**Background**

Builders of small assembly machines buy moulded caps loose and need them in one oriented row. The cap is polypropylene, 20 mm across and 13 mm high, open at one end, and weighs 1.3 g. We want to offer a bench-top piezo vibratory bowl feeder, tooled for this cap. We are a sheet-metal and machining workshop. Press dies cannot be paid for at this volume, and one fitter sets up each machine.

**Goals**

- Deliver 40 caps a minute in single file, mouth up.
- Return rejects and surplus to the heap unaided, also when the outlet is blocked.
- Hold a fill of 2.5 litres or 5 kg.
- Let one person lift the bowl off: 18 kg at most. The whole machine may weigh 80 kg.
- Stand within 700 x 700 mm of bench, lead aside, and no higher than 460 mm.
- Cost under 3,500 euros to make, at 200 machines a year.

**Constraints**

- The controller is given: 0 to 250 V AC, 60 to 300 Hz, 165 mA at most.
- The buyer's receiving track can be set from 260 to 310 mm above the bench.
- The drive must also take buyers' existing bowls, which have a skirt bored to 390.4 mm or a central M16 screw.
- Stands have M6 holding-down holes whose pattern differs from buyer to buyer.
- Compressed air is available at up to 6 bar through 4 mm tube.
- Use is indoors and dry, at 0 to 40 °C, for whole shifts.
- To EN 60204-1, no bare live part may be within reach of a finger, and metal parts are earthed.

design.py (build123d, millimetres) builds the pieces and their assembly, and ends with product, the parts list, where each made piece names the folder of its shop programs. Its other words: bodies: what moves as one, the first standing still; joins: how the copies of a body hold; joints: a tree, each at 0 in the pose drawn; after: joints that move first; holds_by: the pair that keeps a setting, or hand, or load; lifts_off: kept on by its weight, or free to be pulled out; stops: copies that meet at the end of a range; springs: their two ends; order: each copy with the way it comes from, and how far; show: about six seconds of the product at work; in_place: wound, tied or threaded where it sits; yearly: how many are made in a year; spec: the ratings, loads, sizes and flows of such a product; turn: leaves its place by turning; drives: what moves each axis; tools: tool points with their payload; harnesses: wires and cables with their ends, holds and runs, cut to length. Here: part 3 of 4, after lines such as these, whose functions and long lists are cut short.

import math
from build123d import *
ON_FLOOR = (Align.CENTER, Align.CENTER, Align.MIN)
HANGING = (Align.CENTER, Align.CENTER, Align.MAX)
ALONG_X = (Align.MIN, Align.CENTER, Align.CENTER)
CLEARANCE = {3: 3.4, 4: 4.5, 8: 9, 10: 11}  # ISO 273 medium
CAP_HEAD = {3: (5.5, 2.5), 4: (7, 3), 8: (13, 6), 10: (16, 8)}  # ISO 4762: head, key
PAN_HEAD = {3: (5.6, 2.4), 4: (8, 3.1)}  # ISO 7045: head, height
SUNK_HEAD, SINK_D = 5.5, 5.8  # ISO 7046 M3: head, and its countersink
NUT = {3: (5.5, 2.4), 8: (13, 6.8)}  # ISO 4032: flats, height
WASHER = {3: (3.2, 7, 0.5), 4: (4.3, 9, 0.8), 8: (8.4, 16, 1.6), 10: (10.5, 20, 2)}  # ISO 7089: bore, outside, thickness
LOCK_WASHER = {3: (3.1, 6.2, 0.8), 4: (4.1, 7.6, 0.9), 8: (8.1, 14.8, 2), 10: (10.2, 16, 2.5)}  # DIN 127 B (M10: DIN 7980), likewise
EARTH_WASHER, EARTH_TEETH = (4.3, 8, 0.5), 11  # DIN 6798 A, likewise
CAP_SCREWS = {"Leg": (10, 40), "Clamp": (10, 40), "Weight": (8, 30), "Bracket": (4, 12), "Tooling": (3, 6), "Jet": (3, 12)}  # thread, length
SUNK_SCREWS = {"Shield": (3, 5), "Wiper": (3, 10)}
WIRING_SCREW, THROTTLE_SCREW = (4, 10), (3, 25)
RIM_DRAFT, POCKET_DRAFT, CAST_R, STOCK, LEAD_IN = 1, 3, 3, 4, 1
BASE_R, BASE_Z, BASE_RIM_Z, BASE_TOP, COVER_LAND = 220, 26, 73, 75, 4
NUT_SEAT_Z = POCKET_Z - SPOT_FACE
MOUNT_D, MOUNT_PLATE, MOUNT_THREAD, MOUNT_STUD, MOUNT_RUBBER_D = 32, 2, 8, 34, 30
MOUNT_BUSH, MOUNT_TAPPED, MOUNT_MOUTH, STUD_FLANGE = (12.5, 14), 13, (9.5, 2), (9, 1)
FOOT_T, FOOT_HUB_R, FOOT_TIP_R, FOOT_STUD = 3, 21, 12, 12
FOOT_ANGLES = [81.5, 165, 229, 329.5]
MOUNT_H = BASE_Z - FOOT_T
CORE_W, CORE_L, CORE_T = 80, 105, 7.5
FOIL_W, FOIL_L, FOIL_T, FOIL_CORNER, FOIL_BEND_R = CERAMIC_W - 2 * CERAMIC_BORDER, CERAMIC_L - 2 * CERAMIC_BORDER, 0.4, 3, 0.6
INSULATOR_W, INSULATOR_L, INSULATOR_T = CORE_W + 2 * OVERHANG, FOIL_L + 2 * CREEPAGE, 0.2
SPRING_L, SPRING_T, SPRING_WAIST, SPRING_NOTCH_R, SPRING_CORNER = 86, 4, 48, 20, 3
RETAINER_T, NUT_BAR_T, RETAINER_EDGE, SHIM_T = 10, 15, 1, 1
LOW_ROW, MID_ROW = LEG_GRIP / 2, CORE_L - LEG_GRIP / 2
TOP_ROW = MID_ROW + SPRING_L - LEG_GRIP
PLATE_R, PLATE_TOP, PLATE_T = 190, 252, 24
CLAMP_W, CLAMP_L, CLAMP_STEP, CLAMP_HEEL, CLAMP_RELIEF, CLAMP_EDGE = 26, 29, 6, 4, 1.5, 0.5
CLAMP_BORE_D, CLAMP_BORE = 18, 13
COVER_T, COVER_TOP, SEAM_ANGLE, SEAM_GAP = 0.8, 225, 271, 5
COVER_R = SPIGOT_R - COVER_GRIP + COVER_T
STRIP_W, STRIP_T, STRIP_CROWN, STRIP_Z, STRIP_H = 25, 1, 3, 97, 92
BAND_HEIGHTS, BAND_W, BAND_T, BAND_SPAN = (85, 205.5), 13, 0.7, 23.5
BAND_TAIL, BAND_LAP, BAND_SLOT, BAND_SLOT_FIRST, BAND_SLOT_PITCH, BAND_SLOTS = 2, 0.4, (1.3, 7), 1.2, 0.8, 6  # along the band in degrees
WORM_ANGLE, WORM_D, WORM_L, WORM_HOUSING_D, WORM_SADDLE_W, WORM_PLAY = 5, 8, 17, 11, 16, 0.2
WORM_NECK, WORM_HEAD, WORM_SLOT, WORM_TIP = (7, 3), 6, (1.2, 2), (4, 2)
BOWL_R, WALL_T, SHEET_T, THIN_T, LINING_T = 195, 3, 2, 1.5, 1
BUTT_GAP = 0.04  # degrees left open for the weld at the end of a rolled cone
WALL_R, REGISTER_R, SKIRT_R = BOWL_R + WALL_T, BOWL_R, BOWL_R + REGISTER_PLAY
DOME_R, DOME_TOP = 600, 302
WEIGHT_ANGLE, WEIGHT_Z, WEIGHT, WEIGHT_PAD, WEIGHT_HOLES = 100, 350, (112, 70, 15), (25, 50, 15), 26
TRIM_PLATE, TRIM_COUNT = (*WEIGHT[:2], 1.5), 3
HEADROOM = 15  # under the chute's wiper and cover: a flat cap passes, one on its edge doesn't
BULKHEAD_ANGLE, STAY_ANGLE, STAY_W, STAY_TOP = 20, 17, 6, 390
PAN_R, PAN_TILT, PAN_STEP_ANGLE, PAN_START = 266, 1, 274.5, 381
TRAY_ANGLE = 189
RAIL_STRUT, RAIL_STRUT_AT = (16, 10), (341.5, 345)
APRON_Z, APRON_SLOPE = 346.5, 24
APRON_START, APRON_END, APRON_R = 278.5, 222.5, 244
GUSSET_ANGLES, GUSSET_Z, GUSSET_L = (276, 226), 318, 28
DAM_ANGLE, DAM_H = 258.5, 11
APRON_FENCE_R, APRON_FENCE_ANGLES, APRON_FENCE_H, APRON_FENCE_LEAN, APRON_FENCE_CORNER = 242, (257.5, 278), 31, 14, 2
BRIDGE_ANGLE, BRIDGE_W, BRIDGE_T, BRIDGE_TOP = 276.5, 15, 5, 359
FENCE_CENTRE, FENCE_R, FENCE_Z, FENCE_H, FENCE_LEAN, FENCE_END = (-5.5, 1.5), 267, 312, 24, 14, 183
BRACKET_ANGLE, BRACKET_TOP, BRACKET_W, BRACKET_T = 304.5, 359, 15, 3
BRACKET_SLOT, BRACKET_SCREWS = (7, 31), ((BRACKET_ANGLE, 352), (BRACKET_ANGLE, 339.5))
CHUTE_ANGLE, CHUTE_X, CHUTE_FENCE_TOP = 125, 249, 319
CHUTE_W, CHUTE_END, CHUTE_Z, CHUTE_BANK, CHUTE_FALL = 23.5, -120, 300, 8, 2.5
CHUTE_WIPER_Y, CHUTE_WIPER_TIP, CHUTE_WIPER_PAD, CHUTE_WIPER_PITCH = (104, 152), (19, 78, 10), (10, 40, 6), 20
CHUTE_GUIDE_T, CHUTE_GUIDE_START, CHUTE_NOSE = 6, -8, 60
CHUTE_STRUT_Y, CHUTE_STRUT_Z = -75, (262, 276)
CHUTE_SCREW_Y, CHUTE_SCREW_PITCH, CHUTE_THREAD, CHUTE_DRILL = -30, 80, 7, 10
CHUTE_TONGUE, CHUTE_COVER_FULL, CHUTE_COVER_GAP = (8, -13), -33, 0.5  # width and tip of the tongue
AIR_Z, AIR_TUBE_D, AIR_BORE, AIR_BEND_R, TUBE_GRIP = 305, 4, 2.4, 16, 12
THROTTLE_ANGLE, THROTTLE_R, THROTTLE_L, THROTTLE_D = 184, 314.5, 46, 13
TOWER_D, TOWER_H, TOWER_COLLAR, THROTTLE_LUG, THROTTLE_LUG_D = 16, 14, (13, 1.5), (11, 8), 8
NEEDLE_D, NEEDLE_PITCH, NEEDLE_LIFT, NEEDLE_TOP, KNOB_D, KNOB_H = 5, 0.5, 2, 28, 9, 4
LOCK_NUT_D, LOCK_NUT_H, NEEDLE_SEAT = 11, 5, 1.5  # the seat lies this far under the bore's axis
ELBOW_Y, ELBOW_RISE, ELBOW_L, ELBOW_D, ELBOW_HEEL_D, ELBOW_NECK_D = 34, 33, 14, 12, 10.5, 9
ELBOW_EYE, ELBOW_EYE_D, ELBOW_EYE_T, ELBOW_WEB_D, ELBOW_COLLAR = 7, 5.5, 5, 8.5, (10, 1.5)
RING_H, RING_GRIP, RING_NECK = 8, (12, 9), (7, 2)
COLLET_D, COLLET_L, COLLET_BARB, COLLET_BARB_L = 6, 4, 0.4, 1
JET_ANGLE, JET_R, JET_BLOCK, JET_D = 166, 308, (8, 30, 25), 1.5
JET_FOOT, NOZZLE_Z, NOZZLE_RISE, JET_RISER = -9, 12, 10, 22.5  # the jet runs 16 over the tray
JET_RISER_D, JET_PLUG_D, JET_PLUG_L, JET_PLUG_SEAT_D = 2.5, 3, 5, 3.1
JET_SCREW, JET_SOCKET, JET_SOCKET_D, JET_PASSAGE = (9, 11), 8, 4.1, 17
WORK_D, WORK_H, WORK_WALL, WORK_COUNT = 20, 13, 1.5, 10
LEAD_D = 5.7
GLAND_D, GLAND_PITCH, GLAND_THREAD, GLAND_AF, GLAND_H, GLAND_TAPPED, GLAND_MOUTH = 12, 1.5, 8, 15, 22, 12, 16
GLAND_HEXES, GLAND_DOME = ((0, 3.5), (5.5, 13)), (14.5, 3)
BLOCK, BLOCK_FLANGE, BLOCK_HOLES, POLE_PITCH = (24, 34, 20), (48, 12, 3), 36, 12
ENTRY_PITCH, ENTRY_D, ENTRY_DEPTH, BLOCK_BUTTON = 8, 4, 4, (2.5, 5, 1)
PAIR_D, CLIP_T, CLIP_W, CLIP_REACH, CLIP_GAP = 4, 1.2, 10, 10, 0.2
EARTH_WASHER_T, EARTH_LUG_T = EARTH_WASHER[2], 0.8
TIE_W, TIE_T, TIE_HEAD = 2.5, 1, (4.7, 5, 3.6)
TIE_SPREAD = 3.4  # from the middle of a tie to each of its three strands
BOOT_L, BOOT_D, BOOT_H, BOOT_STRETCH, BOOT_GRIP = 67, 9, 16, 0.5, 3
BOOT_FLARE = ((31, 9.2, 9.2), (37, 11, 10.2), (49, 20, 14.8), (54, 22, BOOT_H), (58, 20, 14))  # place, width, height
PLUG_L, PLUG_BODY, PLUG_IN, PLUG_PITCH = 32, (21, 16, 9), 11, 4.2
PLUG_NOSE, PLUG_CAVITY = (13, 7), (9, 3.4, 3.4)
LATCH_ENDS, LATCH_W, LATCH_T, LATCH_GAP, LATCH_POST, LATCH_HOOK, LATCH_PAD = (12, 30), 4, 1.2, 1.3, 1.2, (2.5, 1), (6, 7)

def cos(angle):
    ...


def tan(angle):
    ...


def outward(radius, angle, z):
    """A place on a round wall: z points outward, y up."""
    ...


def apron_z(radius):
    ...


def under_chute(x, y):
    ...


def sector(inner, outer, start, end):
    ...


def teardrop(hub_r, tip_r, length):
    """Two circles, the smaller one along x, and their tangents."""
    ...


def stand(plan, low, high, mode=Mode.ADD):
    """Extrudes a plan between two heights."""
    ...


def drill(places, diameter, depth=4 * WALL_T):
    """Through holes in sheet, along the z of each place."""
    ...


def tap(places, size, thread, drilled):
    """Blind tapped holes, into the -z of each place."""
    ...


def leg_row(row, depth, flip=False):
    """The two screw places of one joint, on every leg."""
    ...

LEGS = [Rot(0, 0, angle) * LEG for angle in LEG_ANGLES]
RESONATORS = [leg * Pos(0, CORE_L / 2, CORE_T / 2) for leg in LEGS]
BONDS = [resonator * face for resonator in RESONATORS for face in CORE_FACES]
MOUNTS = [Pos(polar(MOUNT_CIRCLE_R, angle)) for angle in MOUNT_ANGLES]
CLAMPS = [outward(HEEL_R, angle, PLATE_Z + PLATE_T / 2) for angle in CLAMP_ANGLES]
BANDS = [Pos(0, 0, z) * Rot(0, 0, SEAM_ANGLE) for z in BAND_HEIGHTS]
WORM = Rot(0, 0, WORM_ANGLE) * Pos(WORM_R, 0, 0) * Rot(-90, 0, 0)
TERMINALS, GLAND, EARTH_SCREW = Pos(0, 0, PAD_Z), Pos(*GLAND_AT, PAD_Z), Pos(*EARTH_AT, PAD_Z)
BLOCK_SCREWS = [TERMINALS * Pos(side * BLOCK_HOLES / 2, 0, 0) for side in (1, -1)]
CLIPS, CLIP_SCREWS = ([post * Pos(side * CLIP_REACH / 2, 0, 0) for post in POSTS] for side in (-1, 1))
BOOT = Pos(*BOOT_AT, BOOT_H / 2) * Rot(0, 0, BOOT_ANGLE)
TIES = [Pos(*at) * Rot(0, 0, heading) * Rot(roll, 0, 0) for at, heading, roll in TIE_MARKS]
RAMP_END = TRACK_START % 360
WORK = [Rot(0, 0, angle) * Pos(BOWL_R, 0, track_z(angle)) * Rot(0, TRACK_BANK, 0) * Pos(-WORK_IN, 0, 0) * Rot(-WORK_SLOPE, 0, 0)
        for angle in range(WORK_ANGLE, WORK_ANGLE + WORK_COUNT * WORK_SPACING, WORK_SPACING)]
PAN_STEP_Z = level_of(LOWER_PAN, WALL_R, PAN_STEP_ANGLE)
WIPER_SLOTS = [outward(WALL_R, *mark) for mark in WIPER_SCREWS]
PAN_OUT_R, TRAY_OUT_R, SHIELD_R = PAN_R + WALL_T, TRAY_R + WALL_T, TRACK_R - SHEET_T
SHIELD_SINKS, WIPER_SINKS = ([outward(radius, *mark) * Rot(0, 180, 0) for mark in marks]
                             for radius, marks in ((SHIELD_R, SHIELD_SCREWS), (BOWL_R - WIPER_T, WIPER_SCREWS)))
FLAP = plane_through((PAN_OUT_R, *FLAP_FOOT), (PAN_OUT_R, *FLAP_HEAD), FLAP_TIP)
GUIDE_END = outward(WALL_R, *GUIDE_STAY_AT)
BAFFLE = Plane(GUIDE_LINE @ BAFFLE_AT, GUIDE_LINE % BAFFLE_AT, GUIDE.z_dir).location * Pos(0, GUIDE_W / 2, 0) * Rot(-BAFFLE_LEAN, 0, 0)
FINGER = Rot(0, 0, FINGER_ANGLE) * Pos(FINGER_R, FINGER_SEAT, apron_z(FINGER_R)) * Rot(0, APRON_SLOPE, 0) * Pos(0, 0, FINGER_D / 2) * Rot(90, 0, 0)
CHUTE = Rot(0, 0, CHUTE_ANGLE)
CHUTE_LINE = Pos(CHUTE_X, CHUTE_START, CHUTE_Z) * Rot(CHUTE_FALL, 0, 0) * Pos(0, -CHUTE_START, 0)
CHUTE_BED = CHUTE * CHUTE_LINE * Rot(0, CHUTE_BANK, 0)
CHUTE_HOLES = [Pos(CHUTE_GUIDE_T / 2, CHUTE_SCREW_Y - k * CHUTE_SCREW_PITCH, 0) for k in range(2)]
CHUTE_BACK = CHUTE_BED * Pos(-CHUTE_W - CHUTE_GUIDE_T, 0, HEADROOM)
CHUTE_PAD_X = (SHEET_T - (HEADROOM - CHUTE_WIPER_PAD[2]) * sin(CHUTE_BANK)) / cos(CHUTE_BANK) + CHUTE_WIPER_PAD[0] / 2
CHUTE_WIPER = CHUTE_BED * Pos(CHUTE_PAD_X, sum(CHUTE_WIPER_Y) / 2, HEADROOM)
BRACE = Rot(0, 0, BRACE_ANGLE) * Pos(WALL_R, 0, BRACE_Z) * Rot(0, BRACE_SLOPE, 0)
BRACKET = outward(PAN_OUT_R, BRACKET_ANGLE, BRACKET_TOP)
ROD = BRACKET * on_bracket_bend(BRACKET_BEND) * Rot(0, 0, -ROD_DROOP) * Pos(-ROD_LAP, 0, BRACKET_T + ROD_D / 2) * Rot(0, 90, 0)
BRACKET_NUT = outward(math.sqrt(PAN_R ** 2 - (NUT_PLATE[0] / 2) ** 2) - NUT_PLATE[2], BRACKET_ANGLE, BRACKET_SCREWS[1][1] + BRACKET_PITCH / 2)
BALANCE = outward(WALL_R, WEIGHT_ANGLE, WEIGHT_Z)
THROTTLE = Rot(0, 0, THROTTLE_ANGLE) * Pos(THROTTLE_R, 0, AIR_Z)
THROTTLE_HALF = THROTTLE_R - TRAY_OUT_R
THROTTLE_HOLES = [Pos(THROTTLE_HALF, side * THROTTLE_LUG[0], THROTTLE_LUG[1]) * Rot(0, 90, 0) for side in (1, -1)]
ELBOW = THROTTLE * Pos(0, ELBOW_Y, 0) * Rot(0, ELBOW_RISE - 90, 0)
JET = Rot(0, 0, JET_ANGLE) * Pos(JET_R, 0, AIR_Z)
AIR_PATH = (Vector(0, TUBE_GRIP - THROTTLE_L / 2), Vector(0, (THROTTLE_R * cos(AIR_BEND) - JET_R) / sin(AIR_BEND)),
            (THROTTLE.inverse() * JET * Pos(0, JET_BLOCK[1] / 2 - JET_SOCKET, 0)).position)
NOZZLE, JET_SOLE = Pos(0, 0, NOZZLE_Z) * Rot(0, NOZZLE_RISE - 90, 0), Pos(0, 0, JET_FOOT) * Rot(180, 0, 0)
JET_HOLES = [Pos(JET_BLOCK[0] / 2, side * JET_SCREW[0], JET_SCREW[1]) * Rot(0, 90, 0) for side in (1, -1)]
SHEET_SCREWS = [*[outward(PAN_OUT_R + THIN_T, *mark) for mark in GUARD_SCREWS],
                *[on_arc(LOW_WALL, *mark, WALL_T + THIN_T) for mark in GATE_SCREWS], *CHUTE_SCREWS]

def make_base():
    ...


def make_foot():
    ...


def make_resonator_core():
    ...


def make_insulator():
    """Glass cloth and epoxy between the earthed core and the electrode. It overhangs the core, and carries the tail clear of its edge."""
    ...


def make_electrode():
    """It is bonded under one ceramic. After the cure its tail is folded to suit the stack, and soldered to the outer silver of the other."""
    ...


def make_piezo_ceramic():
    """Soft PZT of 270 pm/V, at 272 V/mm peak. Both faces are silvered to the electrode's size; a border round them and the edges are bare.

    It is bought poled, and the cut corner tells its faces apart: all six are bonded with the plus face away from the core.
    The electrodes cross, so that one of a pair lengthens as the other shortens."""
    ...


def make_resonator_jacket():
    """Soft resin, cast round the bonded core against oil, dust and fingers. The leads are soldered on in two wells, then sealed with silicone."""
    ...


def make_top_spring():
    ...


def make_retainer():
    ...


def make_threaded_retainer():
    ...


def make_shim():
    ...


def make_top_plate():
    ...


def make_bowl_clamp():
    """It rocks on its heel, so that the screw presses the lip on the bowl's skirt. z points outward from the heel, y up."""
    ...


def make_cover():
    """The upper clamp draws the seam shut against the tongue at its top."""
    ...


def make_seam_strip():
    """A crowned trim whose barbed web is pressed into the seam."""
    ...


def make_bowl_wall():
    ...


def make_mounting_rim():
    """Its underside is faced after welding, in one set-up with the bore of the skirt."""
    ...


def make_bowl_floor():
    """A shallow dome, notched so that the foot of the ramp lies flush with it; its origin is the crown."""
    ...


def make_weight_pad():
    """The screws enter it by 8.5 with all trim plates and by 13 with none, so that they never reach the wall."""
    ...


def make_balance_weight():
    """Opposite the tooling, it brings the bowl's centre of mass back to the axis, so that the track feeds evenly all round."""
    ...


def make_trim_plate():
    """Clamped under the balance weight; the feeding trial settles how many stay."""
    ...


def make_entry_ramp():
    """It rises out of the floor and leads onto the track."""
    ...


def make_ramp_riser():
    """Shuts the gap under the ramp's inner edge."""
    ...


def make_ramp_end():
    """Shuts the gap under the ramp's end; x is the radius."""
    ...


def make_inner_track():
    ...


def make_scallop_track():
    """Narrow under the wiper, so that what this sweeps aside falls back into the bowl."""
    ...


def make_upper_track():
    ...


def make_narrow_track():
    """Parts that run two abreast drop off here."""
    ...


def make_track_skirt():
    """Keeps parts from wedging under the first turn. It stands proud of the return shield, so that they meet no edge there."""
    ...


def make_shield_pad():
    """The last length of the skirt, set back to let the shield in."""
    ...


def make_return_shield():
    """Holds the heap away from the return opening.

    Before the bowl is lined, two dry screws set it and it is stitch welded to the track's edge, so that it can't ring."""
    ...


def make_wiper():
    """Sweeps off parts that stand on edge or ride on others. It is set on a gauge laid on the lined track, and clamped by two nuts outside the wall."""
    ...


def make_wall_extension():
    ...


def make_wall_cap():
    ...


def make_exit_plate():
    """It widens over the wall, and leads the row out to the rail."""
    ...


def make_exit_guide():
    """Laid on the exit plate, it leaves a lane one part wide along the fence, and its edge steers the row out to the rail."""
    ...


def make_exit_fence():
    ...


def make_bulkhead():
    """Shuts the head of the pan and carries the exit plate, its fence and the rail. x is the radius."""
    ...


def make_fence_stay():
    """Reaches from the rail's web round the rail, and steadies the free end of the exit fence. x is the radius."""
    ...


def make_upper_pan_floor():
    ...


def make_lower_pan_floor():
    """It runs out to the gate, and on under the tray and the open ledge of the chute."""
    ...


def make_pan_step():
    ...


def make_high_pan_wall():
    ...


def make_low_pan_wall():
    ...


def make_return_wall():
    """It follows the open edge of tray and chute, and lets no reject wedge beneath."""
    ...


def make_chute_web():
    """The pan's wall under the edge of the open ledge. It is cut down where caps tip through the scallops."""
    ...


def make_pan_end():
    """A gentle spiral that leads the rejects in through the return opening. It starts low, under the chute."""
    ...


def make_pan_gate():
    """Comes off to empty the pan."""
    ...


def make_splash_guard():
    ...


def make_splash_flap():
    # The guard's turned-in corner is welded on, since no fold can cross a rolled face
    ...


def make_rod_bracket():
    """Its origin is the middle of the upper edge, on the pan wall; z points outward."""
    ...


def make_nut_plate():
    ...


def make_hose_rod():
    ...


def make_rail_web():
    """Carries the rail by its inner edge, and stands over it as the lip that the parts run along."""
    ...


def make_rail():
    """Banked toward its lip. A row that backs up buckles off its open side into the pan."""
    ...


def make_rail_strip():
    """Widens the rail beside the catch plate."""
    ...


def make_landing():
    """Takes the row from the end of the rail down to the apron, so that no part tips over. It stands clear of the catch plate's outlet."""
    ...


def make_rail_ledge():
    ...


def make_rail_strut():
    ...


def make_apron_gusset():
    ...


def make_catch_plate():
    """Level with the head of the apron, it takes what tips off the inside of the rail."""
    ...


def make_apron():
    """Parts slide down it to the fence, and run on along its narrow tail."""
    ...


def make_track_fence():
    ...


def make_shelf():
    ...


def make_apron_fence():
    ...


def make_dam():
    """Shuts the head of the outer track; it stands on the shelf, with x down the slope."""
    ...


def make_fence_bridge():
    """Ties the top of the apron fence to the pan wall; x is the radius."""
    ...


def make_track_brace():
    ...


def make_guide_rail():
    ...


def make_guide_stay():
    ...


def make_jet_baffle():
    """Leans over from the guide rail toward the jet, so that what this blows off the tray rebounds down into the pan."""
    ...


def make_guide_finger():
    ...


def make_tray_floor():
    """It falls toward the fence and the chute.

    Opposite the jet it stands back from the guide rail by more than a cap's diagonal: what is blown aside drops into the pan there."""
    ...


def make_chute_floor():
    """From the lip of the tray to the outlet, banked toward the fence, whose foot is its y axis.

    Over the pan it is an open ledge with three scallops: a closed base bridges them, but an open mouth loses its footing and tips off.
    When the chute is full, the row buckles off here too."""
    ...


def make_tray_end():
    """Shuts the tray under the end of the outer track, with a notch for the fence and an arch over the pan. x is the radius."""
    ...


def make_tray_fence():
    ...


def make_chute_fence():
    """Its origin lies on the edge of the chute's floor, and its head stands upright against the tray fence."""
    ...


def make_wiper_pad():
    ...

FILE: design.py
def make_chute_wiper():
    """The last height gate: its slanting edge comes out of the fence, and pushes what is too tall off the ledge into the pan."""
    with BuildPart() as wiper:
        back, half = CHUTE_WIPER_PAD[0] / 2, (CHUTE_WIPER_Y[1] - CHUTE_WIPER_Y[0]) / 2
        x, y = -CHUTE_PAD_X - CHUTE_WIPER_TIP[0], CHUTE_WIPER_TIP[1] - sum(CHUTE_WIPER_Y) / 2
        heel = x + CHUTE_WIPER_TIP[2]
        with BuildSketch() as blank:
            Polygon((back, -half), (back, half), (-back - SHEET_T, half), (x, y), (heel, y), (heel + 2 * SHEET_T, -half), align=None)
            fillet(blank.vertices(), THIN_T)
            with GridLocations(0, CHUTE_WIPER_PITCH, 1, 2):
                Circle(CLEARANCE[3] / 2, mode=Mode.SUBTRACT)
        extrude(amount=THIN_T)
    return wiper.part


def make_chute_guide():
    """Its mitred nose leads the sorted row into the covered chute. The origin lies on the upper edge of its back."""
    with BuildPart() as guide:
        with BuildSketch():
            Polygon((0, CHUTE_END), (CHUTE_GUIDE_T, CHUTE_END), (CHUTE_GUIDE_T, CHUTE_GUIDE_START - CHUTE_GUIDE_T * tan(CHUTE_NOSE)),
                    (0, CHUTE_GUIDE_START), align=None)
        extrude(amount=-HEADROOM)
        tap(CHUTE_HOLES, 3, CHUTE_THREAD, CHUTE_DRILL)
    return guide.part


def make_chute_strut():
    """Carries the covered end of the chute from the bowl wall; x is the chute's."""
    with BuildPart() as strut:
        ends = math.sqrt(WALL_R ** 2 - CHUTE_STRUT_Y ** 2), CHUTE_X
        with BuildSketch(Plane.XZ):
            Polygon(*zip(ends, CHUTE_STRUT_Z), *[(x, under_chute(x, CHUTE_STRUT_Y - WALL_T)) for x in reversed(ends)], align=None)
        extrude(amount=WALL_T)
    return strut.part


def make_chute_cover():
    """Keeps the row from climbing; it unscrews to clear a jam. Its origin is that of the guide."""
    with BuildPart() as cover:
        (tongue, tip), far = CHUTE_TONGUE, CHUTE_GUIDE_T + CHUTE_W - (HEADROOM + THIN_T) * tan(CHUTE_BANK) - CHUTE_COVER_GAP
        back = (CHUTE_GUIDE_T - tongue) / 2
        with BuildSketch() as blank:
            Polygon((back, CHUTE_END), (far, CHUTE_END), (far, CHUTE_COVER_FULL), (back + tongue, tip), (back, tip), align=None)
            fillet(blank.vertices(), SHEET_T)
            with Locations(*CHUTE_HOLES):
                Circle(CLEARANCE[3] / 2, mode=Mode.SUBTRACT)
        extrude(amount=THIN_T)
    return cover.part


def make_jet_block():
    """Its nozzle blows up the slope of the tray, over the flat caps and against those that stand higher."""
    with BuildPart() as block:
        thick, long, high = JET_BLOCK
        with Locations((0, 0, JET_FOOT)):
            Box(thick, long, high, align=ON_FLOOR)
        drill(JET_HOLES, CLEARANCE[3], 3 * thick)
        with Locations(Pos(0, long / 2, 0) * Rot(-90, 0, 0)):
            CounterBoreHole(AIR_BORE / 2, JET_SOCKET_D / 2, JET_SOCKET, JET_PASSAGE)
        with Locations(JET_SOLE):
            CounterBoreHole(JET_RISER_D / 2, JET_PLUG_SEAT_D / 2, JET_PLUG_L, JET_RISER)
        with Locations(NOZZLE):
            Cylinder(JET_D / 2, thick, align=ON_FLOOR, mode=Mode.SUBTRACT)
    return block.part


def make_jet_plug():
    """Shuts the foot of the riser; it is brazed in one heat with the air tube."""
    with BuildPart() as plug:
        Cylinder(JET_PLUG_D / 2, JET_PLUG_L, align=HANGING)
    return plug.part


def make_air_tube():
    """From the throttle's outlet to the jet block, in the throttle's axes."""
    with BuildPart() as tube:
        with BuildLine():
            path = FilletPolyline(*AIR_PATH, radius=AIR_BEND_R)
        with BuildSketch(Plane(path @ 0, z_dir=path % 0)):
            Circle(AIR_TUBE_D / 2)
            Circle(AIR_BORE / 2, mode=Mode.SUBTRACT)
        sweep()
    return tube.part

# ---------------------------------------------------------------- bought parts

def make_throttle_body():
    """In-line needle valve with two push-in ports for 4 mm tube."""
    with BuildPart() as body:
        Cylinder(THROTTLE_D / 2, THROTTLE_L, rotation=(90, 0, 0))
        collar_d, collar_h = TOWER_COLLAR
        with Locations((0, 0, TOWER_H - collar_h)):
            Cylinder(TOWER_D / 2, TOWER_H - collar_h + TOWER_D / 2, align=HANGING)
            chamfer(body.edges().group_by(Axis.Z)[-1], 0.4)
            Cylinder(collar_d / 2, collar_h, align=ON_FLOOR)
        with Locations(*THROTTLE_HOLES):
            Cylinder(THROTTLE_LUG_D / 2, 2 * THROTTLE_HALF, align=HANGING)
            Hole(CLEARANCE[3] / 2)
        with Locations(*[Rot(side, 0, 0) * Pos(0, 0, THROTTLE_L / 2) for side in (90, -90)]):
            CounterBoreHole(AIR_BORE / 2, AIR_TUBE_D / 2, TUBE_GRIP)
        with Locations((0, 0, -NEEDLE_SEAT)):
            Cylinder(NEEDLE_D / 2, 2 * TOWER_H, align=ON_FLOOR, mode=Mode.SUBTRACT)
    return body.part


def make_throttle_needle():
    with BuildPart() as needle:
        with Locations((0, 0, NEEDLE_TOP)):
            Cylinder(KNOB_D / 2, KNOB_H, align=HANGING)
            chamfer(needle.edges().filter_by(GeomType.CIRCLE), 0.5)
            Cylinder(NEEDLE_D / 2, NEEDLE_TOP + NEEDLE_SEAT - NEEDLE_LIFT, align=HANGING)
    return needle.part


def make_throttle_lock_nut():
    with BuildPart() as nut:
        Cylinder(LOCK_NUT_D / 2, LOCK_NUT_H, align=ON_FLOOR)
        chamfer(nut.edges().filter_by(GeomType.CIRCLE), 0.8)
        Hole(NEEDLE_D / 2)
    return nut.part


def make_air_elbow():
    """Plug-in elbow: its stem lies along -y, its push-in port for 4 mm tube along z."""
    with BuildPart() as elbow:
        Cone(ELBOW_HEEL_D / 2, ELBOW_D / 2, ELBOW_L - ELBOW_COLLAR[1], align=ON_FLOOR)
        Cylinder(ELBOW_COLLAR[0] / 2, ELBOW_L, align=ON_FLOOR)
        Sphere(ELBOW_HEEL_D / 2, arc_size2=0, align=HANGING)
        with BuildSketch(Plane.XZ):  # a web that runs out in the fixing eye
            add(teardrop(ELBOW_WEB_D / 2, ELBOW_EYE_D / 2, ELBOW_EYE), rotation=-90)
        extrude(amount=ELBOW_EYE_T / 2, both=True)
        drill([Pos(0, 0, -ELBOW_EYE) * Rot(90, 0, 0)], WASHER[3][0])
        with Locations(Rot(90, 0, 0)):
            Cylinder(ELBOW_NECK_D / 2, ELBOW_Y - THROTTLE_L / 2, align=ON_FLOOR)
            Cylinder(AIR_TUBE_D / 2, ELBOW_Y - THROTTLE_L / 2 + TUBE_GRIP, align=ON_FLOOR)
            Cylinder(AIR_BORE / 2, ELBOW_Y, align=ON_FLOOR, mode=Mode.SUBTRACT)
        with Locations((0, 0, ELBOW_L)):
            CounterBoreHole(AIR_TUBE_D / 2, COLLET_D / 2, COLLET_L, ELBOW_L + AIR_TUBE_D / 2)
        with Locations((0, 0, ELBOW_L - COLLET_L)):
            Cylinder(COLLET_D / 2 + COLLET_BARB, COLLET_BARB_L, align=ON_FLOOR, mode=Mode.SUBTRACT)
    return elbow.part


def make_release_ring():
    with BuildPart() as ring:
        neck_d, neck_h = RING_NECK
        Cylinder(neck_d / 2, neck_h, align=ON_FLOOR)
        with BuildSketch(Plane.XY.offset(neck_h)):
            SlotOverall(*RING_GRIP, rotation=90)
        extrude(amount=RING_H - neck_h)
        fillet(ring.edges().group_by(Axis.Z)[-1], 1)
        Cylinder(COLLET_D / 2, COLLET_L, align=HANGING)
        with Locations((0, 0, -COLLET_L)):
            Cone(COLLET_D / 2, COLLET_D / 2 + COLLET_BARB, COLLET_BARB_L, align=ON_FLOOR)
        Hole(AIR_TUBE_D / 2)
    return ring.part


def make_mount_lower_plate():
    with BuildPart() as plate:
        Cylinder(MOUNT_D / 2, MOUNT_PLATE, align=ON_FLOOR)
        Cylinder(MOUNT_BUSH[0] / 2, MOUNT_BUSH[1], align=ON_FLOOR)
        with Locations(Rot(180, 0, 0)):
            CounterBoreHole(MOUNT_THREAD / 2, MOUNT_MOUTH[0] / 2, MOUNT_MOUTH[1], MOUNT_TAPPED)
    return plate.part


def make_mount_rubber():
    with BuildPart() as rubber:
        with Locations((0, 0, MOUNT_PLATE)):
            Cylinder(MOUNT_RUBBER_D / 2, MOUNT_H - 2 * MOUNT_PLATE, align=ON_FLOOR)
        Cylinder(MOUNT_BUSH[0] / 2, MOUNT_BUSH[1], align=ON_FLOOR, mode=Mode.SUBTRACT)
    return rubber.part


def make_mount_upper_plate():
    with BuildPart() as plate:
        Cylinder(MOUNT_D / 2, MOUNT_PLATE, align=HANGING)
        Cylinder(MOUNT_THREAD / 2, MOUNT_STUD, align=ON_FLOOR)
        chamfer(plate.edges().sort_by(Axis.Z)[-1], LEAD_IN)
    return plate.part


def make_foot_stud():
    with BuildPart() as stud:
        Cylinder(STUD_FLANGE[0] / 2, STUD_FLANGE[1], align=ON_FLOOR)
        Cylinder(MOUNT_THREAD / 2, FOOT_STUD, align=ON_FLOOR)
        chamfer(stud.edges().sort_by(Axis.Z)[-1], MOUNT_THREAD / 10)
    return stud.part


def make_lock_washer(size):
    with BuildPart() as ring:
        bore, outside, thickness = LOCK_WASHER[size]
        Cylinder(outside / 2, thickness, align=ON_FLOOR)
        Hole(bore / 2)
        with Locations(Pos(outside / 2, 0, thickness / 2) * Rot(30, 0, 0)):
            Box(outside / 2 + 1, thickness / 4, 4 * thickness, mode=Mode.SUBTRACT)
    return ring.part


def make_earth_washer():
    with BuildPart() as washer:
        bore, outside, thickness = EARTH_WASHER
        Cylinder(outside / 2, thickness, align=ON_FLOOR)
        Hole(bore / 2)
        with PolarLocations(outside / 2, EARTH_TEETH):
            Box((outside - bore) / 2, thickness, 4 * thickness, mode=Mode.SUBTRACT)
    return washer.part


def make_nut(size):
    with BuildPart() as nut:
        flats, high = NUT[size]
        Cylinder(math.floor(10 * flats / cos(30)) / 20, high, align=ON_FLOOR)
        chamfer(nut.edges().filter_by(GeomType.CIRCLE), size / 10)
        with BuildSketch():
            RegularPolygon(flats / 2, 6, major_radius=False)
            Circle(size / 2, mode=Mode.SUBTRACT)
        extrude(amount=high, mode=Mode.INTERSECT)
    return nut.part


def make_cap_screw(size, length):
    with BuildPart() as screw:
        head, key = CAP_HEAD[size]
        Cylinder(head / 2, size, align=ON_FLOOR)
        Cylinder(size / 2, length, align=HANGING)
        ends = screw.edges().filter_by(GeomType.CIRCLE).sort_by(Axis.Z)
        chamfer([ends[0], ends[-1]], size / 10)
        with BuildSketch(Plane.XY.offset(size)):
            RegularPolygon(key / 2, 6, major_radius=False)
        extrude(amount=-0.55 * size, mode=Mode.SUBTRACT)
    return screw.part


def make_sunk_screw(size, length):
    with BuildPart() as screw:
        Cone(size / 2, SUNK_HEAD / 2, (SUNK_HEAD - size) / 2, align=HANGING)
        Cylinder(size / 2, length, align=HANGING)
        with Locations(*[Rot(0, 0, turn) for turn in (0, 90)]):
            Box(size, size / 4, size / 4, align=HANGING, mode=Mode.SUBTRACT)
    return screw.part


def make_pan_screw(size, length):
    with BuildPart() as screw:
        head, high = PAN_HEAD[size]
        Cylinder(head / 2, high, align=ON_FLOOR)
        fillet(screw.edges().sort_by(Axis.Z)[-1], high / 2)
        Cylinder(size / 2, length, align=HANGING)
        with Locations(*[Pos(0, 0, high) * Rot(0, 0, turn) for turn in (0, 90)]):
            Box(size, size / 4, high / 2, align=HANGING, mode=Mode.SUBTRACT)
    return screw.part


def make_washer(size):
    with BuildPart() as washer:
        bore, outside, thickness = WASHER[size]
        Cylinder(outside / 2, thickness, align=ON_FLOOR)
        Hole(bore / 2)
    return washer.part


def make_worm_band():
    """The slotted tail, which crosses the seam and runs under the worm."""
    with BuildPart() as band:
        stand(sector(COVER_R, COVER_R + BAND_T, -BAND_SPAN, BAND_TAIL), -BAND_W / 2, BAND_W / 2)
        stand(sector(COVER_R + BAND_T, COVER_R + 2 * BAND_T, BAND_TAIL - BAND_LAP, 2 * WORM_ANGLE), -BAND_W / 2, BAND_W / 2)
        with Locations(*[outward(COVER_R, BAND_SLOT_FIRST - k * BAND_SLOT_PITCH, 0) for k in range(BAND_SLOTS)]):
            Box(*BAND_SLOT, 4 * BAND_T, mode=Mode.SUBTRACT)
    return band.part


def make_worm_housing():
    with BuildPart() as housing:
        with Locations(WORM):
            Cylinder(WORM_HOUSING_D / 2, WORM_L)
            with Locations((-WORM_D / 4, 0, 0)):
                Box(WORM_D, WORM_SADDLE_W, WORM_L, align=(Align.MAX, Align.CENTER, Align.CENTER))
            Cylinder(WORM_D / 2, WORM_L, mode=Mode.SUBTRACT)
        Cylinder(COVER_R, 2 * BAND_W, mode=Mode.SUBTRACT)
        Cylinder(COVER_R + 2 * BAND_T + WORM_PLAY, BAND_W + 2 * WORM_PLAY, mode=Mode.SUBTRACT)
        stand(sector(COVER_R, COVER_R + BAND_T, BAND_TAIL + BAND_LAP / 2, BAND_SPAN), -BAND_W / 2 - BAND_T, BAND_W / 2 + BAND_T)
    return housing.part


def make_worm_screw():
    with BuildPart() as worm:
        (neck_d, neck_l), (slot_w, slot_depth) = WORM_NECK, WORM_SLOT
        Cylinder(WORM_D / 2, WORM_L)
        with Locations((0, 0, -WORM_L / 2)):
            Cylinder(WORM_TIP[0] / 2, WORM_TIP[1], align=HANGING)
        with Locations((0, 0, WORM_L / 2)):
            Cylinder(neck_d / 2, neck_l, align=ON_FLOOR)
        with BuildSketch(Plane.XY.offset(WORM_L / 2 + neck_l)):
            RegularPolygon(WORM_D / 2, 6, major_radius=False, rotation=30)
        extrude(amount=WORM_HEAD)
        with Locations((0, 0, WORM_L / 2 + neck_l + WORM_HEAD)):
            Box(2 * WORM_D, slot_w, slot_depth, align=HANGING, mode=Mode.SUBTRACT)
    return worm.part


def make_cable_gland():
    """M12 x 1.5, with its dome nut drawn down on the lead."""
    with BuildPart() as gland:
        with Locations((0, 0, -GLAND_THREAD)):
            Cylinder(GLAND_D / 2, GLAND_THREAD + GLAND_H, align=ON_FLOOR)
        for low, high in GLAND_HEXES:
            with BuildSketch(Plane.XY.offset(low)):
                RegularPolygon(GLAND_AF / 2, 6, major_radius=False)
            extrude(amount=high - low)
        with Locations((0, 0, GLAND_H)):
            Cylinder(GLAND_DOME[0] / 2, GLAND_H - high, align=HANGING)
        fillet(gland.edges().sort_by(Axis.Z)[-1], GLAND_DOME[1])
        Hole(LEAD_D / 2)
    return gland.part


def make_terminal_block():
    """Two poles side by side along x, each with four push-in clamps and their release buttons."""
    with BuildPart() as block:
        Box(*BLOCK, align=ON_FLOOR)
        chamfer(block.edges().group_by(Axis.Z)[-1], 1)
        with BuildSketch():
            RectangleRounded(*BLOCK_FLANGE[:2], 3)
            with GridLocations(BLOCK_HOLES, 0, 2, 1):
                Circle(CLEARANCE[4] / 2, mode=Mode.SUBTRACT)
        extrude(amount=BLOCK_FLANGE[2])
        with Locations((0, 0, BLOCK[2])):
            with GridLocations(POLE_PITCH, ENTRY_PITCH, 2, 4):
                Hole(ENTRY_D / 2, ENTRY_DEPTH)
            with GridLocations(POLE_PITCH / 3, ENTRY_PITCH, 2, 4):
                Box(*BLOCK_BUTTON, align=ON_FLOOR)
    return block.part


def make_wire_clip():
    with BuildPart() as clip:
        loop, bend = (PAIR_D + CLIP_T) / 2, 1 + CLIP_T / 2
        centre, upper, end = loop + CLIP_T / 2, 1.5 * CLIP_T + CLIP_GAP, CLIP_REACH + CLIP_W / 2
        fall = math.degrees(math.asin((centre - upper - bend) / (loop + bend)))
        knee = (loop + bend) * cos(fall)
        with BuildLine(Plane.XZ):
            Line((end, CLIP_T / 2), (0, CLIP_T / 2))
            CenterArc((0, centre), loop, -90, -270 - fall)
            CenterArc((knee, upper + bend), bend, 180 - fall, 90 + fall)
            Line((knee, upper), (end, upper))
        with BuildSketch(Plane((end, 0, CLIP_T / 2), x_dir=(0, 1, 0), z_dir=(-1, 0, 0))):
            Rectangle(CLIP_W, CLIP_T)
        sweep()
        drill([Pos(CLIP_REACH, 0, 0)], CLEARANCE[4])
        fillet(clip.edges().filter_by(Axis.Z).group_by(Axis.X)[-1], 0.4 * CLIP_W)
    return clip.part


def make_cable_tie():
    """Drawn round three strands of the lead, which run along x."""
    with BuildPart() as tie:
        with BuildSketch(Plane.YZ):
            core = RegularPolygon(TIE_SPREAD, 3, rotation=-90, mode=Mode.PRIVATE)
            offset(core, amount=LEAD_D / 2 + TIE_T, mode=Mode.ADD)
            offset(core, amount=LEAD_D / 2, mode=Mode.SUBTRACT)
        extrude(amount=TIE_W / 2, both=True)
        with Locations((0, TIE_SPREAD / 2, TIE_SPREAD / 2 + LEAD_D / 2)):
            Box(*TIE_HEAD, align=ON_FLOOR)
    return tie.part


def make_plug_boot():
    with BuildPart() as boot:
        for x, wide, high in BOOT_FLARE:
            with BuildSketch(Plane.YZ.offset(x)):
                RectangleRounded(wide, high, BOOT_D / 2)
        loft()
        extrude(boot.faces().sort_by(Axis.X)[-1], amount=BOOT_L - BOOT_FLARE[-1][0])
        with Locations(Rot(0, 90, 0)):
            Cylinder(BOOT_D / 2, BOOT_FLARE[0][0], align=ON_FLOOR)
            Cylinder(LEAD_D / 2, BOOT_L, align=ON_FLOOR, mode=Mode.SUBTRACT)
        with Locations((BOOT_L - PLUG_IN, 0, 0)):
            Box(*[side - BOOT_STRETCH for side in PLUG_BODY], align=ALONG_X, mode=Mode.SUBTRACT)
    return boot.part


def make_plug():
    """Three-way crimp housing of 4.2 pitch. Its latch rocks on a post, and lifts its hook when the thumb presses the pad."""
    with BuildPart() as plug:
        (back, tip), (hook_l, hook_h), (front, _, high) = LATCH_ENDS, LATCH_HOOK, PLUG_BODY
        under = high / 2 + LATCH_GAP
        Box(*PLUG_BODY, align=ALONG_X)
        Box(PLUG_L, *PLUG_NOSE, align=ALONG_X)
        with BuildSketch(Plane.XZ):
            Polygon((back, under), (tip - hook_l, under), (tip - hook_l, under - hook_h), (tip, under), (tip, under + LATCH_T),
                    (back, under + LATCH_T), align=None)
            with Locations((front, under)):
                Rectangle(LATCH_POST, LATCH_GAP, align=Align.MAX)
        extrude(amount=LATCH_W / 2, both=True)
        with Locations((back, 0, under + LATCH_T / 2)):
            Box(*LATCH_PAD, LATCH_T, align=ALONG_X)
        with Locations(*[(PLUG_L - PLUG_CAVITY[0], k * PLUG_PITCH, 0) for k in (-1, 0, 1)]):
            Box(*PLUG_CAVITY, align=ALONG_X, mode=Mode.SUBTRACT)
    return plug.part


def make_workpiece():
    with BuildPart() as cap:
        Cylinder(WORK_D / 2, WORK_H, align=ON_FLOOR)
        fillet(cap.edges().sort_by(Axis.Z)[0], 1)
        with Locations((0, 0, WORK_H)):
            Hole(WORK_D / 2 - WORK_WALL, WORK_H - WORK_WALL)
    return cap.part


if __name__ == "__main__":
    foot, foot_stud, mount_nut, wiper_nut = make_foot(), make_foot_stud(), make_nut(MOUNT_THREAD), make_nut(3)
    mount_lower, mount_rubber, mount_upper = make_mount_lower_plate(), make_mount_rubber(), make_mount_upper_plate()
    core, insulator, electrode, ceramic = make_resonator_core(), make_insulator(), make_electrode(), make_piezo_ceramic()
    jacket, top_spring = make_resonator_jacket(), make_top_spring()
    retainer, threaded_retainer, shim, bowl_clamp = make_retainer(), make_threaded_retainer(), make_shim(), make_bowl_clamp()
    worm_band, worm_housing, worm_screw = make_worm_band(), make_worm_housing(), make_worm_screw()
    gusset, trim_plate, cable_tie, wire_clip = make_apron_gusset(), make_trim_plate(), make_cable_tie(), make_wire_clip()
    cap_screws = {use: make_cap_screw(*screw) for use, screw in CAP_SCREWS.items()}
    sunk_screws = {use: make_sunk_screw(*screw) for use, screw in SUNK_SCREWS.items()}
    pan_m3, pan_m4, workpiece = make_pan_screw(*THROTTLE_SCREW), make_pan_screw(*WIRING_SCREW), make_workpiece()
    washers, lock_washers = {size: make_washer(size) for size in WASHER}, {size: make_lock_washer(size) for size in LOCK_WASHER}
    # Row, face under the retainer, and whether the screws go in from behind
    leg_joints = [(LOW_ROW, CORE_T, False), (MID_ROW, CORE_T, False), (TOP_ROW, -SPRING_T, True)]
    leg_screws = [place * Pos(0, 0, RETAINER_T) for joint in leg_joints for place in leg_row(*joint)]
    bracket_screws = [outward(PAN_OUT_R + BRACKET_T, *mark) for mark in BRACKET_SCREWS]
    weight_screws = [BALANCE * Pos(0, side * WEIGHT_HOLES / 2, WEIGHT_PAD[2] + WEIGHT[2] + TRIM_COUNT * TRIM_PLATE[2]) for side in (1, -1)]
    assembly = Compound(children=[
        Location() * make_base(),  # Base-1
        *[place * Rot(0, 0, angle) * foot for place, angle in zip(MOUNTS, FOOT_ANGLES)],  # Foot
        *[place * Pos(0, 0, FOOT_T) * foot_stud for place in MOUNTS],  # Foot stud
        *[place * Pos(0, 0, FOOT_T) * mount_lower for place in MOUNTS],  # Mount lower plate
        *[place * Pos(0, 0, FOOT_T) * mount_rubber for place in MOUNTS],  # Mount rubber
        *[place * Pos(0, 0, BASE_Z) * mount_upper for place in MOUNTS],  # Mount upper plate
        *[place * Pos(0, 0, NUT_SEAT_Z) * washers[8] for place in MOUNTS],  # Mount washer
        *[place * Pos(0, 0, NUT_SEAT_Z + WASHER[8][2]) * lock_washers[8] for place in MOUNTS],  # Lock washer
        *[place * Pos(0, 0, NUT_SEAT_Z + WASHER[8][2] + LOCK_WASHER[8][2]) * mount_nut for place in MOUNTS],  # Mount nut
        *[leg * Pos(0, CORE_L / 2, 0) * core for leg in LEGS],  # Resonator core
        *[place * insulator for place in BONDS],  # Insulator
        *[place * Pos(0, 0, INSULATOR_T) * electrode for place in BONDS],  # Electrode
        *[place * Pos(0, 0, INSULATOR_T + FOIL_T) * ceramic for place in BONDS],  # Piezo ceramic
        *[place * jacket for place in RESONATORS],  # Resonator jacket
        *[leg * Pos(0, (MID_ROW + TOP_ROW) / 2, -SPRING_T) * top_spring for leg in LEGS],  # Top spring
        *[leg * Pos(0, row, face) * Rot(0, 180 * flip, 0) * retainer for row, face, flip in leg_joints for leg in LEGS],  # Retainer
        *[leg * Pos(0, MID_ROW, -SPRING_T - NUT_BAR_T) * threaded_retainer for leg in LEGS],  # Threaded retainer
        *[leg * Pos(0, TOP_ROW, 0) * shim for leg in LEGS],  # Shim
        *[place * washers[10] for place in leg_screws],  # Leg washer
        *[place * Pos(0, 0, WASHER[10][2]) * cap_screws["Leg"] for place in leg_screws],  # Leg screw
        Location() * make_top_plate(),  # Top plate-1
        *[place * bowl_clamp for place in CLAMPS],  # Bowl clamp
        *[place * Pos(0, 0, CLAMP_L - CLAMP_BORE) * lock_washers[10] for place in CLAMPS],  # Clamp lock washer
        *[place * Pos(0, 0, CLAMP_L - CLAMP_BORE + LOCK_WASHER[10][2]) * cap_screws["Clamp"] for place in CLAMPS],  # Clamp screw
        Pos(0, 0, BASE_TOP) * Rot(0, 0, SEAM_ANGLE) * make_cover(),  # Cover-1
        Pos(0, 0, STRIP_Z) * Rot(0, 0, SEAM_ANGLE) * make_seam_strip(),  # Seam strip-1
        *[place * worm_band for place in BANDS],  # Worm band
        *[place * worm_housing for place in BANDS],  # Worm housing
        *[place * WORM * worm_screw for place in BANDS],  # Worm screw
        GLAND * make_cable_gland(),  # Cable gland-1
        TERMINALS * make_terminal_block(),  # Terminal block-1
        *[place * Pos(0, 0, BLOCK_FLANGE[2]) * pan_m4 for place in BLOCK_SCREWS],  # Block screw
        *[place * wire_clip for place in CLIPS],  # Wire clip
        *[place * Pos(0, 0, 2 * CLIP_T + CLIP_GAP) * pan_m4 for place in CLIP_SCREWS],  # Clip screw
        EARTH_SCREW * make_earth_washer(),  # Earth washer-1
        EARTH_SCREW * Pos(0, 0, EARTH_WASHER_T + EARTH_LUG_T) * pan_m4,  # Earth screw-1
        BOOT * make_plug_boot(),  # Plug boot-1
        *[place * cable_tie for place in TIES],  # Cable tie
        BOOT * Pos(BOOT_L - PLUG_IN, 0, 0) * make_plug(),  # Plug-1
        Location() * make_bowl_wall(),  # Bowl wall-1
        Pos(0, 0, PLATE_TOP) * make_mounting_rim(),  # Mounting rim-1
        Pos(0, 0, DOME_TOP) * make_bowl_floor(),  # Bowl floor-1
        BALANCE * make_weight_pad(),  # Weight pad-1
        *[BALANCE * Pos(0, 0, WEIGHT_PAD[2] + k * TRIM_PLATE[2]) * trim_plate for k in range(TRIM_COUNT)],  # Trim plate
        BALANCE * Pos(0, 0, WEIGHT_PAD[2] + TRIM_COUNT * TRIM_PLATE[2]) * make_balance_weight(),  # Balance weight-1
        *[place * lock_washers[8] for place in weight_screws],  # Lock washer
        *[place * Pos(0, 0, LOCK_WASHER[8][2]) * cap_screws["Weight"] for place in weight_screws],  # Weight screw
        Location() * make_entry_ramp(),  # Entry ramp-1
        Location() * make_ramp_riser(),  # Ramp riser-1
        Rot(0, 0, RAMP_END - BUTT_GAP) * make_ramp_end(),  # Ramp end-1
        Location() * make_track_skirt(),  # Track skirt-1
        Location() * make_shield_pad(),  # Shield pad-1
        Location() * make_inner_track(),  # Inner track-1
        Location() * make_scallop_track(),  # Scallop track-1
        Location() * make_upper_track(),  # Upper track-1
        Location() * make_narrow_track(),  # Narrow track-1
        Location() * make_wall_extension(),  # Wall extension-1
        Location() * make_wall_cap(),  # Wall cap-1
        Location() * make_exit_plate(),  # Exit plate-1
        Location() * make_exit_guide(),  # Exit guide-1
        Location() * make_exit_fence(),  # Exit fence-1
        Location() * make_return_shield(),  # Return shield-1
        Location() * make_wiper(),  # Wiper-1
        *[place * Pos(0, 0, (SUNK_HEAD - SINK_D) / 2) * sunk_screws["Shield"] for place in SHIELD_SINKS],  # Shield screw
        *[place * Pos(0, 0, (SUNK_HEAD - SINK_D) / 2) * sunk_screws["Wiper"] for place in WIPER_SINKS],  # Wiper screw
        *[place * washers[3] for place in WIPER_SLOTS],  # Wiper washer
        *[place * Pos(0, 0, WASHER[3][2]) * lock_washers[3] for place in WIPER_SLOTS],  # Wiper lock washer
        *[place * Pos(0, 0, WASHER[3][2] + LOCK_WASHER[3][2]) * wiper_nut for place in WIPER_SLOTS],  # Wiper nut
        Rot(0, 0, BULKHEAD_ANGLE) * make_bulkhead(),  # Bulkhead-1
        Rot(0, 0, STAY_ANGLE) * make_fence_stay(),  # Fence stay-1
        Location() * make_upper_pan_floor(),  # Upper pan floor-1
        Location() * make_lower_pan_floor(),  # Lower pan floor-1
        Rot(0, 0, PAN_STEP_ANGLE) * Pos(WALL_R, 0, PAN_STEP_Z) * make_pan_step(),  # Pan step-1
        Location() * make_high_pan_wall(),  # High pan wall-1
        Location() * make_low_pan_wall(),  # Low pan wall-1
        Location() * make_return_wall(),  # Return wall-1
        Location() * make_chute_web(),  # Chute web-1
        Location() * make_pan_end(),  # Pan end-1
        Location() * make_pan_gate(),  # Pan gate-1
        Location() * make_splash_guard(),  # Splash guard-1
        FLAP.location * make_splash_flap(),  # Splash flap-1
        BRACKET * make_rod_bracket(),  # Rod bracket-1
        ROD * make_hose_rod(),  # Hose rod-1
        BRACKET_NUT * make_nut_plate(),  # Nut plate-1
        *[place * washers[4] for place in bracket_screws],  # Bracket washer
        *[place * Pos(0, 0, WASHER[4][2]) * lock_washers[4] for place in bracket_screws],  # Bracket lock washer
        *[place * Pos(0, 0, WASHER[4][2] + LOCK_WASHER[4][2]) * cap_screws["Bracket"] for place in bracket_screws],  # Bracket screw
        *[place * washers[3] for place in SHEET_SCREWS],  # Tooling washer
        *[place * Pos(0, 0, WASHER[3][2]) * lock_washers[3] for place in SHEET_SCREWS],  # Tooling lock washer
        *[place * Pos(0, 0, WASHER[3][2] + LOCK_WASHER[3][2]) * cap_screws["Tooling"] for place in SHEET_SCREWS],  # Tooling screw
        outward(WALL_R, *RAIL_STRUT_AT) * make_rail_strut(),  # Rail strut-1
        Location() * make_rail_web(),  # Rail web-1
        Location() * make_rail(),  # Rail-1
        Location() * make_rail_strip(),  # Rail strip-1
        Location() * make_rail_ledge(),  # Rail ledge-1
        *[Rot(0, 0, angle) * Pos(WALL_R, 0, GUSSET_Z) * gusset for angle in GUSSET_ANGLES],  # Apron gusset
        Pos(0, 0, APRON_Z) * make_catch_plate(),  # Catch plate-1
        Location() * make_apron(),  # Apron-1
        Location() * make_landing(),  # Landing-1
        Location() * make_shelf(),  # Shelf-1

        Pos(*FENCE_CENTRE, FENCE_Z) * Rot(0, 0, FENCE_END) * make_track_fence(),  # Track fence-1
        Pos(0, 0, apron_z(APRON_FENCE_R)) * Rot(0, 0, APRON_FENCE_ANGLES[0]) * make_apron_fence(),  # Apron fence-1
        Rot(0, 0, DAM_ANGLE) * Pos(APRON_R, 0, apron_z(APRON_R)) * Rot(0, APRON_SLOPE, 0) * make_dam(),  # Dam-1
        Pos(0, 0, BRIDGE_TOP) * Rot(0, 0, BRIDGE_ANGLE) * make_fence_bridge(),  # Fence bridge-1
        BRACE * make_track_brace(),  # Track brace-1
        Location() * make_guide_rail(),  # Guide rail-1
        GUIDE_END * make_guide_stay(),  # Guide stay-1
        BAFFLE * make_jet_baffle(),  # Jet baffle-1
        FINGER * make_guide_finger(),  # Guide finger-1
        Location() * make_tray_floor(),  # Tray floor-1
        CHUTE_BED * make_chute_floor(),  # Chute floor-1
        Rot(0, 0, TRAY_ANGLE) * make_tray_end(),  # Tray end-1
        Location() * make_tray_fence(),  # Tray fence-1
        CHUTE * CHUTE_LINE * make_chute_fence(),  # Chute fence-1
        CHUTE_BACK * make_chute_guide(),  # Chute guide-1
        CHUTE * Pos(0, CHUTE_STRUT_Y, 0) * make_chute_strut(),  # Chute strut-1
        CHUTE_WIPER * Pos(0, 0, -CHUTE_WIPER_PAD[2]) * make_wiper_pad(),  # Wiper pad-1
        CHUTE_WIPER * make_chute_wiper(),  # Chute wiper-1
        CHUTE_BACK * make_chute_cover(),  # Chute cover-1
        JET * make_jet_block(),  # Jet block-1
        JET * JET_SOLE * make_jet_plug(),  # Jet plug-1
        *[JET * hole * lock_washers[3] for hole in JET_HOLES],  # Jet lock washer
        *[JET * hole * Pos(0, 0, LOCK_WASHER[3][2]) * cap_screws["Jet"] for hole in JET_HOLES],  # Jet screw
        THROTTLE * make_air_tube(),  # Air tube-1
        THROTTLE * make_throttle_body(),  # Throttle body-1
        THROTTLE * make_throttle_needle(),  # Throttle needle-1
        THROTTLE * Pos(0, 0, TOWER_H) * make_throttle_lock_nut(),  # Throttle lock nut-1
        *[THROTTLE * hole * lock_washers[3] for hole in THROTTLE_HOLES],  # Throttle lock washer
        *[THROTTLE * hole * Pos(0, 0, LOCK_WASHER[3][2]) * pan_m3 for hole in THROTTLE_HOLES],  # Throttle screw
        ELBOW * make_air_elbow(),  # Air elbow-1
        ELBOW * Pos(0, 0, ELBOW_L) * make_release_ring(),  # Release ring-1
        *[place * workpiece for place in WORK],  # Workpiece
    ])


def copies(name, count, first=1):
    return [f"{name}-{k}" for k in range(first, first + count)]


def spot(place, x=0, y=0, z=0):
    return [round(v, 3) for v in (place * Pos(x, y, z)).position]


def way(place, x=0, y=0, z=1):
    return [round(v, 5) for v in (place * Pos(x, y, z)).position - place.position]


def put(names, side=(0, 0, 1), travel=60):
    return {"put": [names] if isinstance(names, str) else names, "from": list(side), "travel": travel}


def made(material, finish, *names, **more):
    return {name: {"folder": name.lower().replace(" ", "_"), "material": material, "finish": finish, **more} for name in names}


def bought(name, material, finish, grams, *threads, **more):
    return {"bought": name, "material": material, "finish": finish, "grams": grams, **({"threads": list(threads)} if threads else {}), **more}


def thread(male, size, pitch, start, end):
    return {"male": male, "d": size, "pitch": pitch, "from": [0, 0, start], "to": [0, 0, end]}


def screw(standard, size, length, **more):
    return {"bought": f"{standard} M{size}x{length}", **more}


def cap_screw(use, finish):
    return screw("ISO4762", *CAP_SCREWS[use], finish=finish)


def lock_washer(size, grams, standard="DIN 127 B"):
    bore, outside, thickness = LOCK_WASHER[size]
    return bought(f"spring lock washer M{size}, {standard}, {bore} x {outside} x {thickness}", "stainless spring steel 301", BARE, grams)


STAINLESS, BARE = "stainless steel 304", "stainless steel"
GREEN, CREAM = "#1f5240 paint", "#e4ddc2 paint"
GREEN_LINING, WEAR_LAYER, BLACK = "#1f5240 rubber", "#5c5752 rubber", "#1d1d1f rubber"
MOUNT = "rubber buffer mount 32 x 23 M8, stud 34 mm and tapped hole"  # ordered with the long stud
WORM_CLAMP = "weld-on worm drive clamp, 13 mm band"
VALVE = "in-line needle throttle valve, push-in 4 mm, 10 bar"
PLUG_IN_ELBOW = "plug-in elbow, stem 4 mm, push-in 4 mm, 10 bar"
UP, DOWN = (0, 0, 1), (0, 0, -1)
SHOW_STROKES = 28
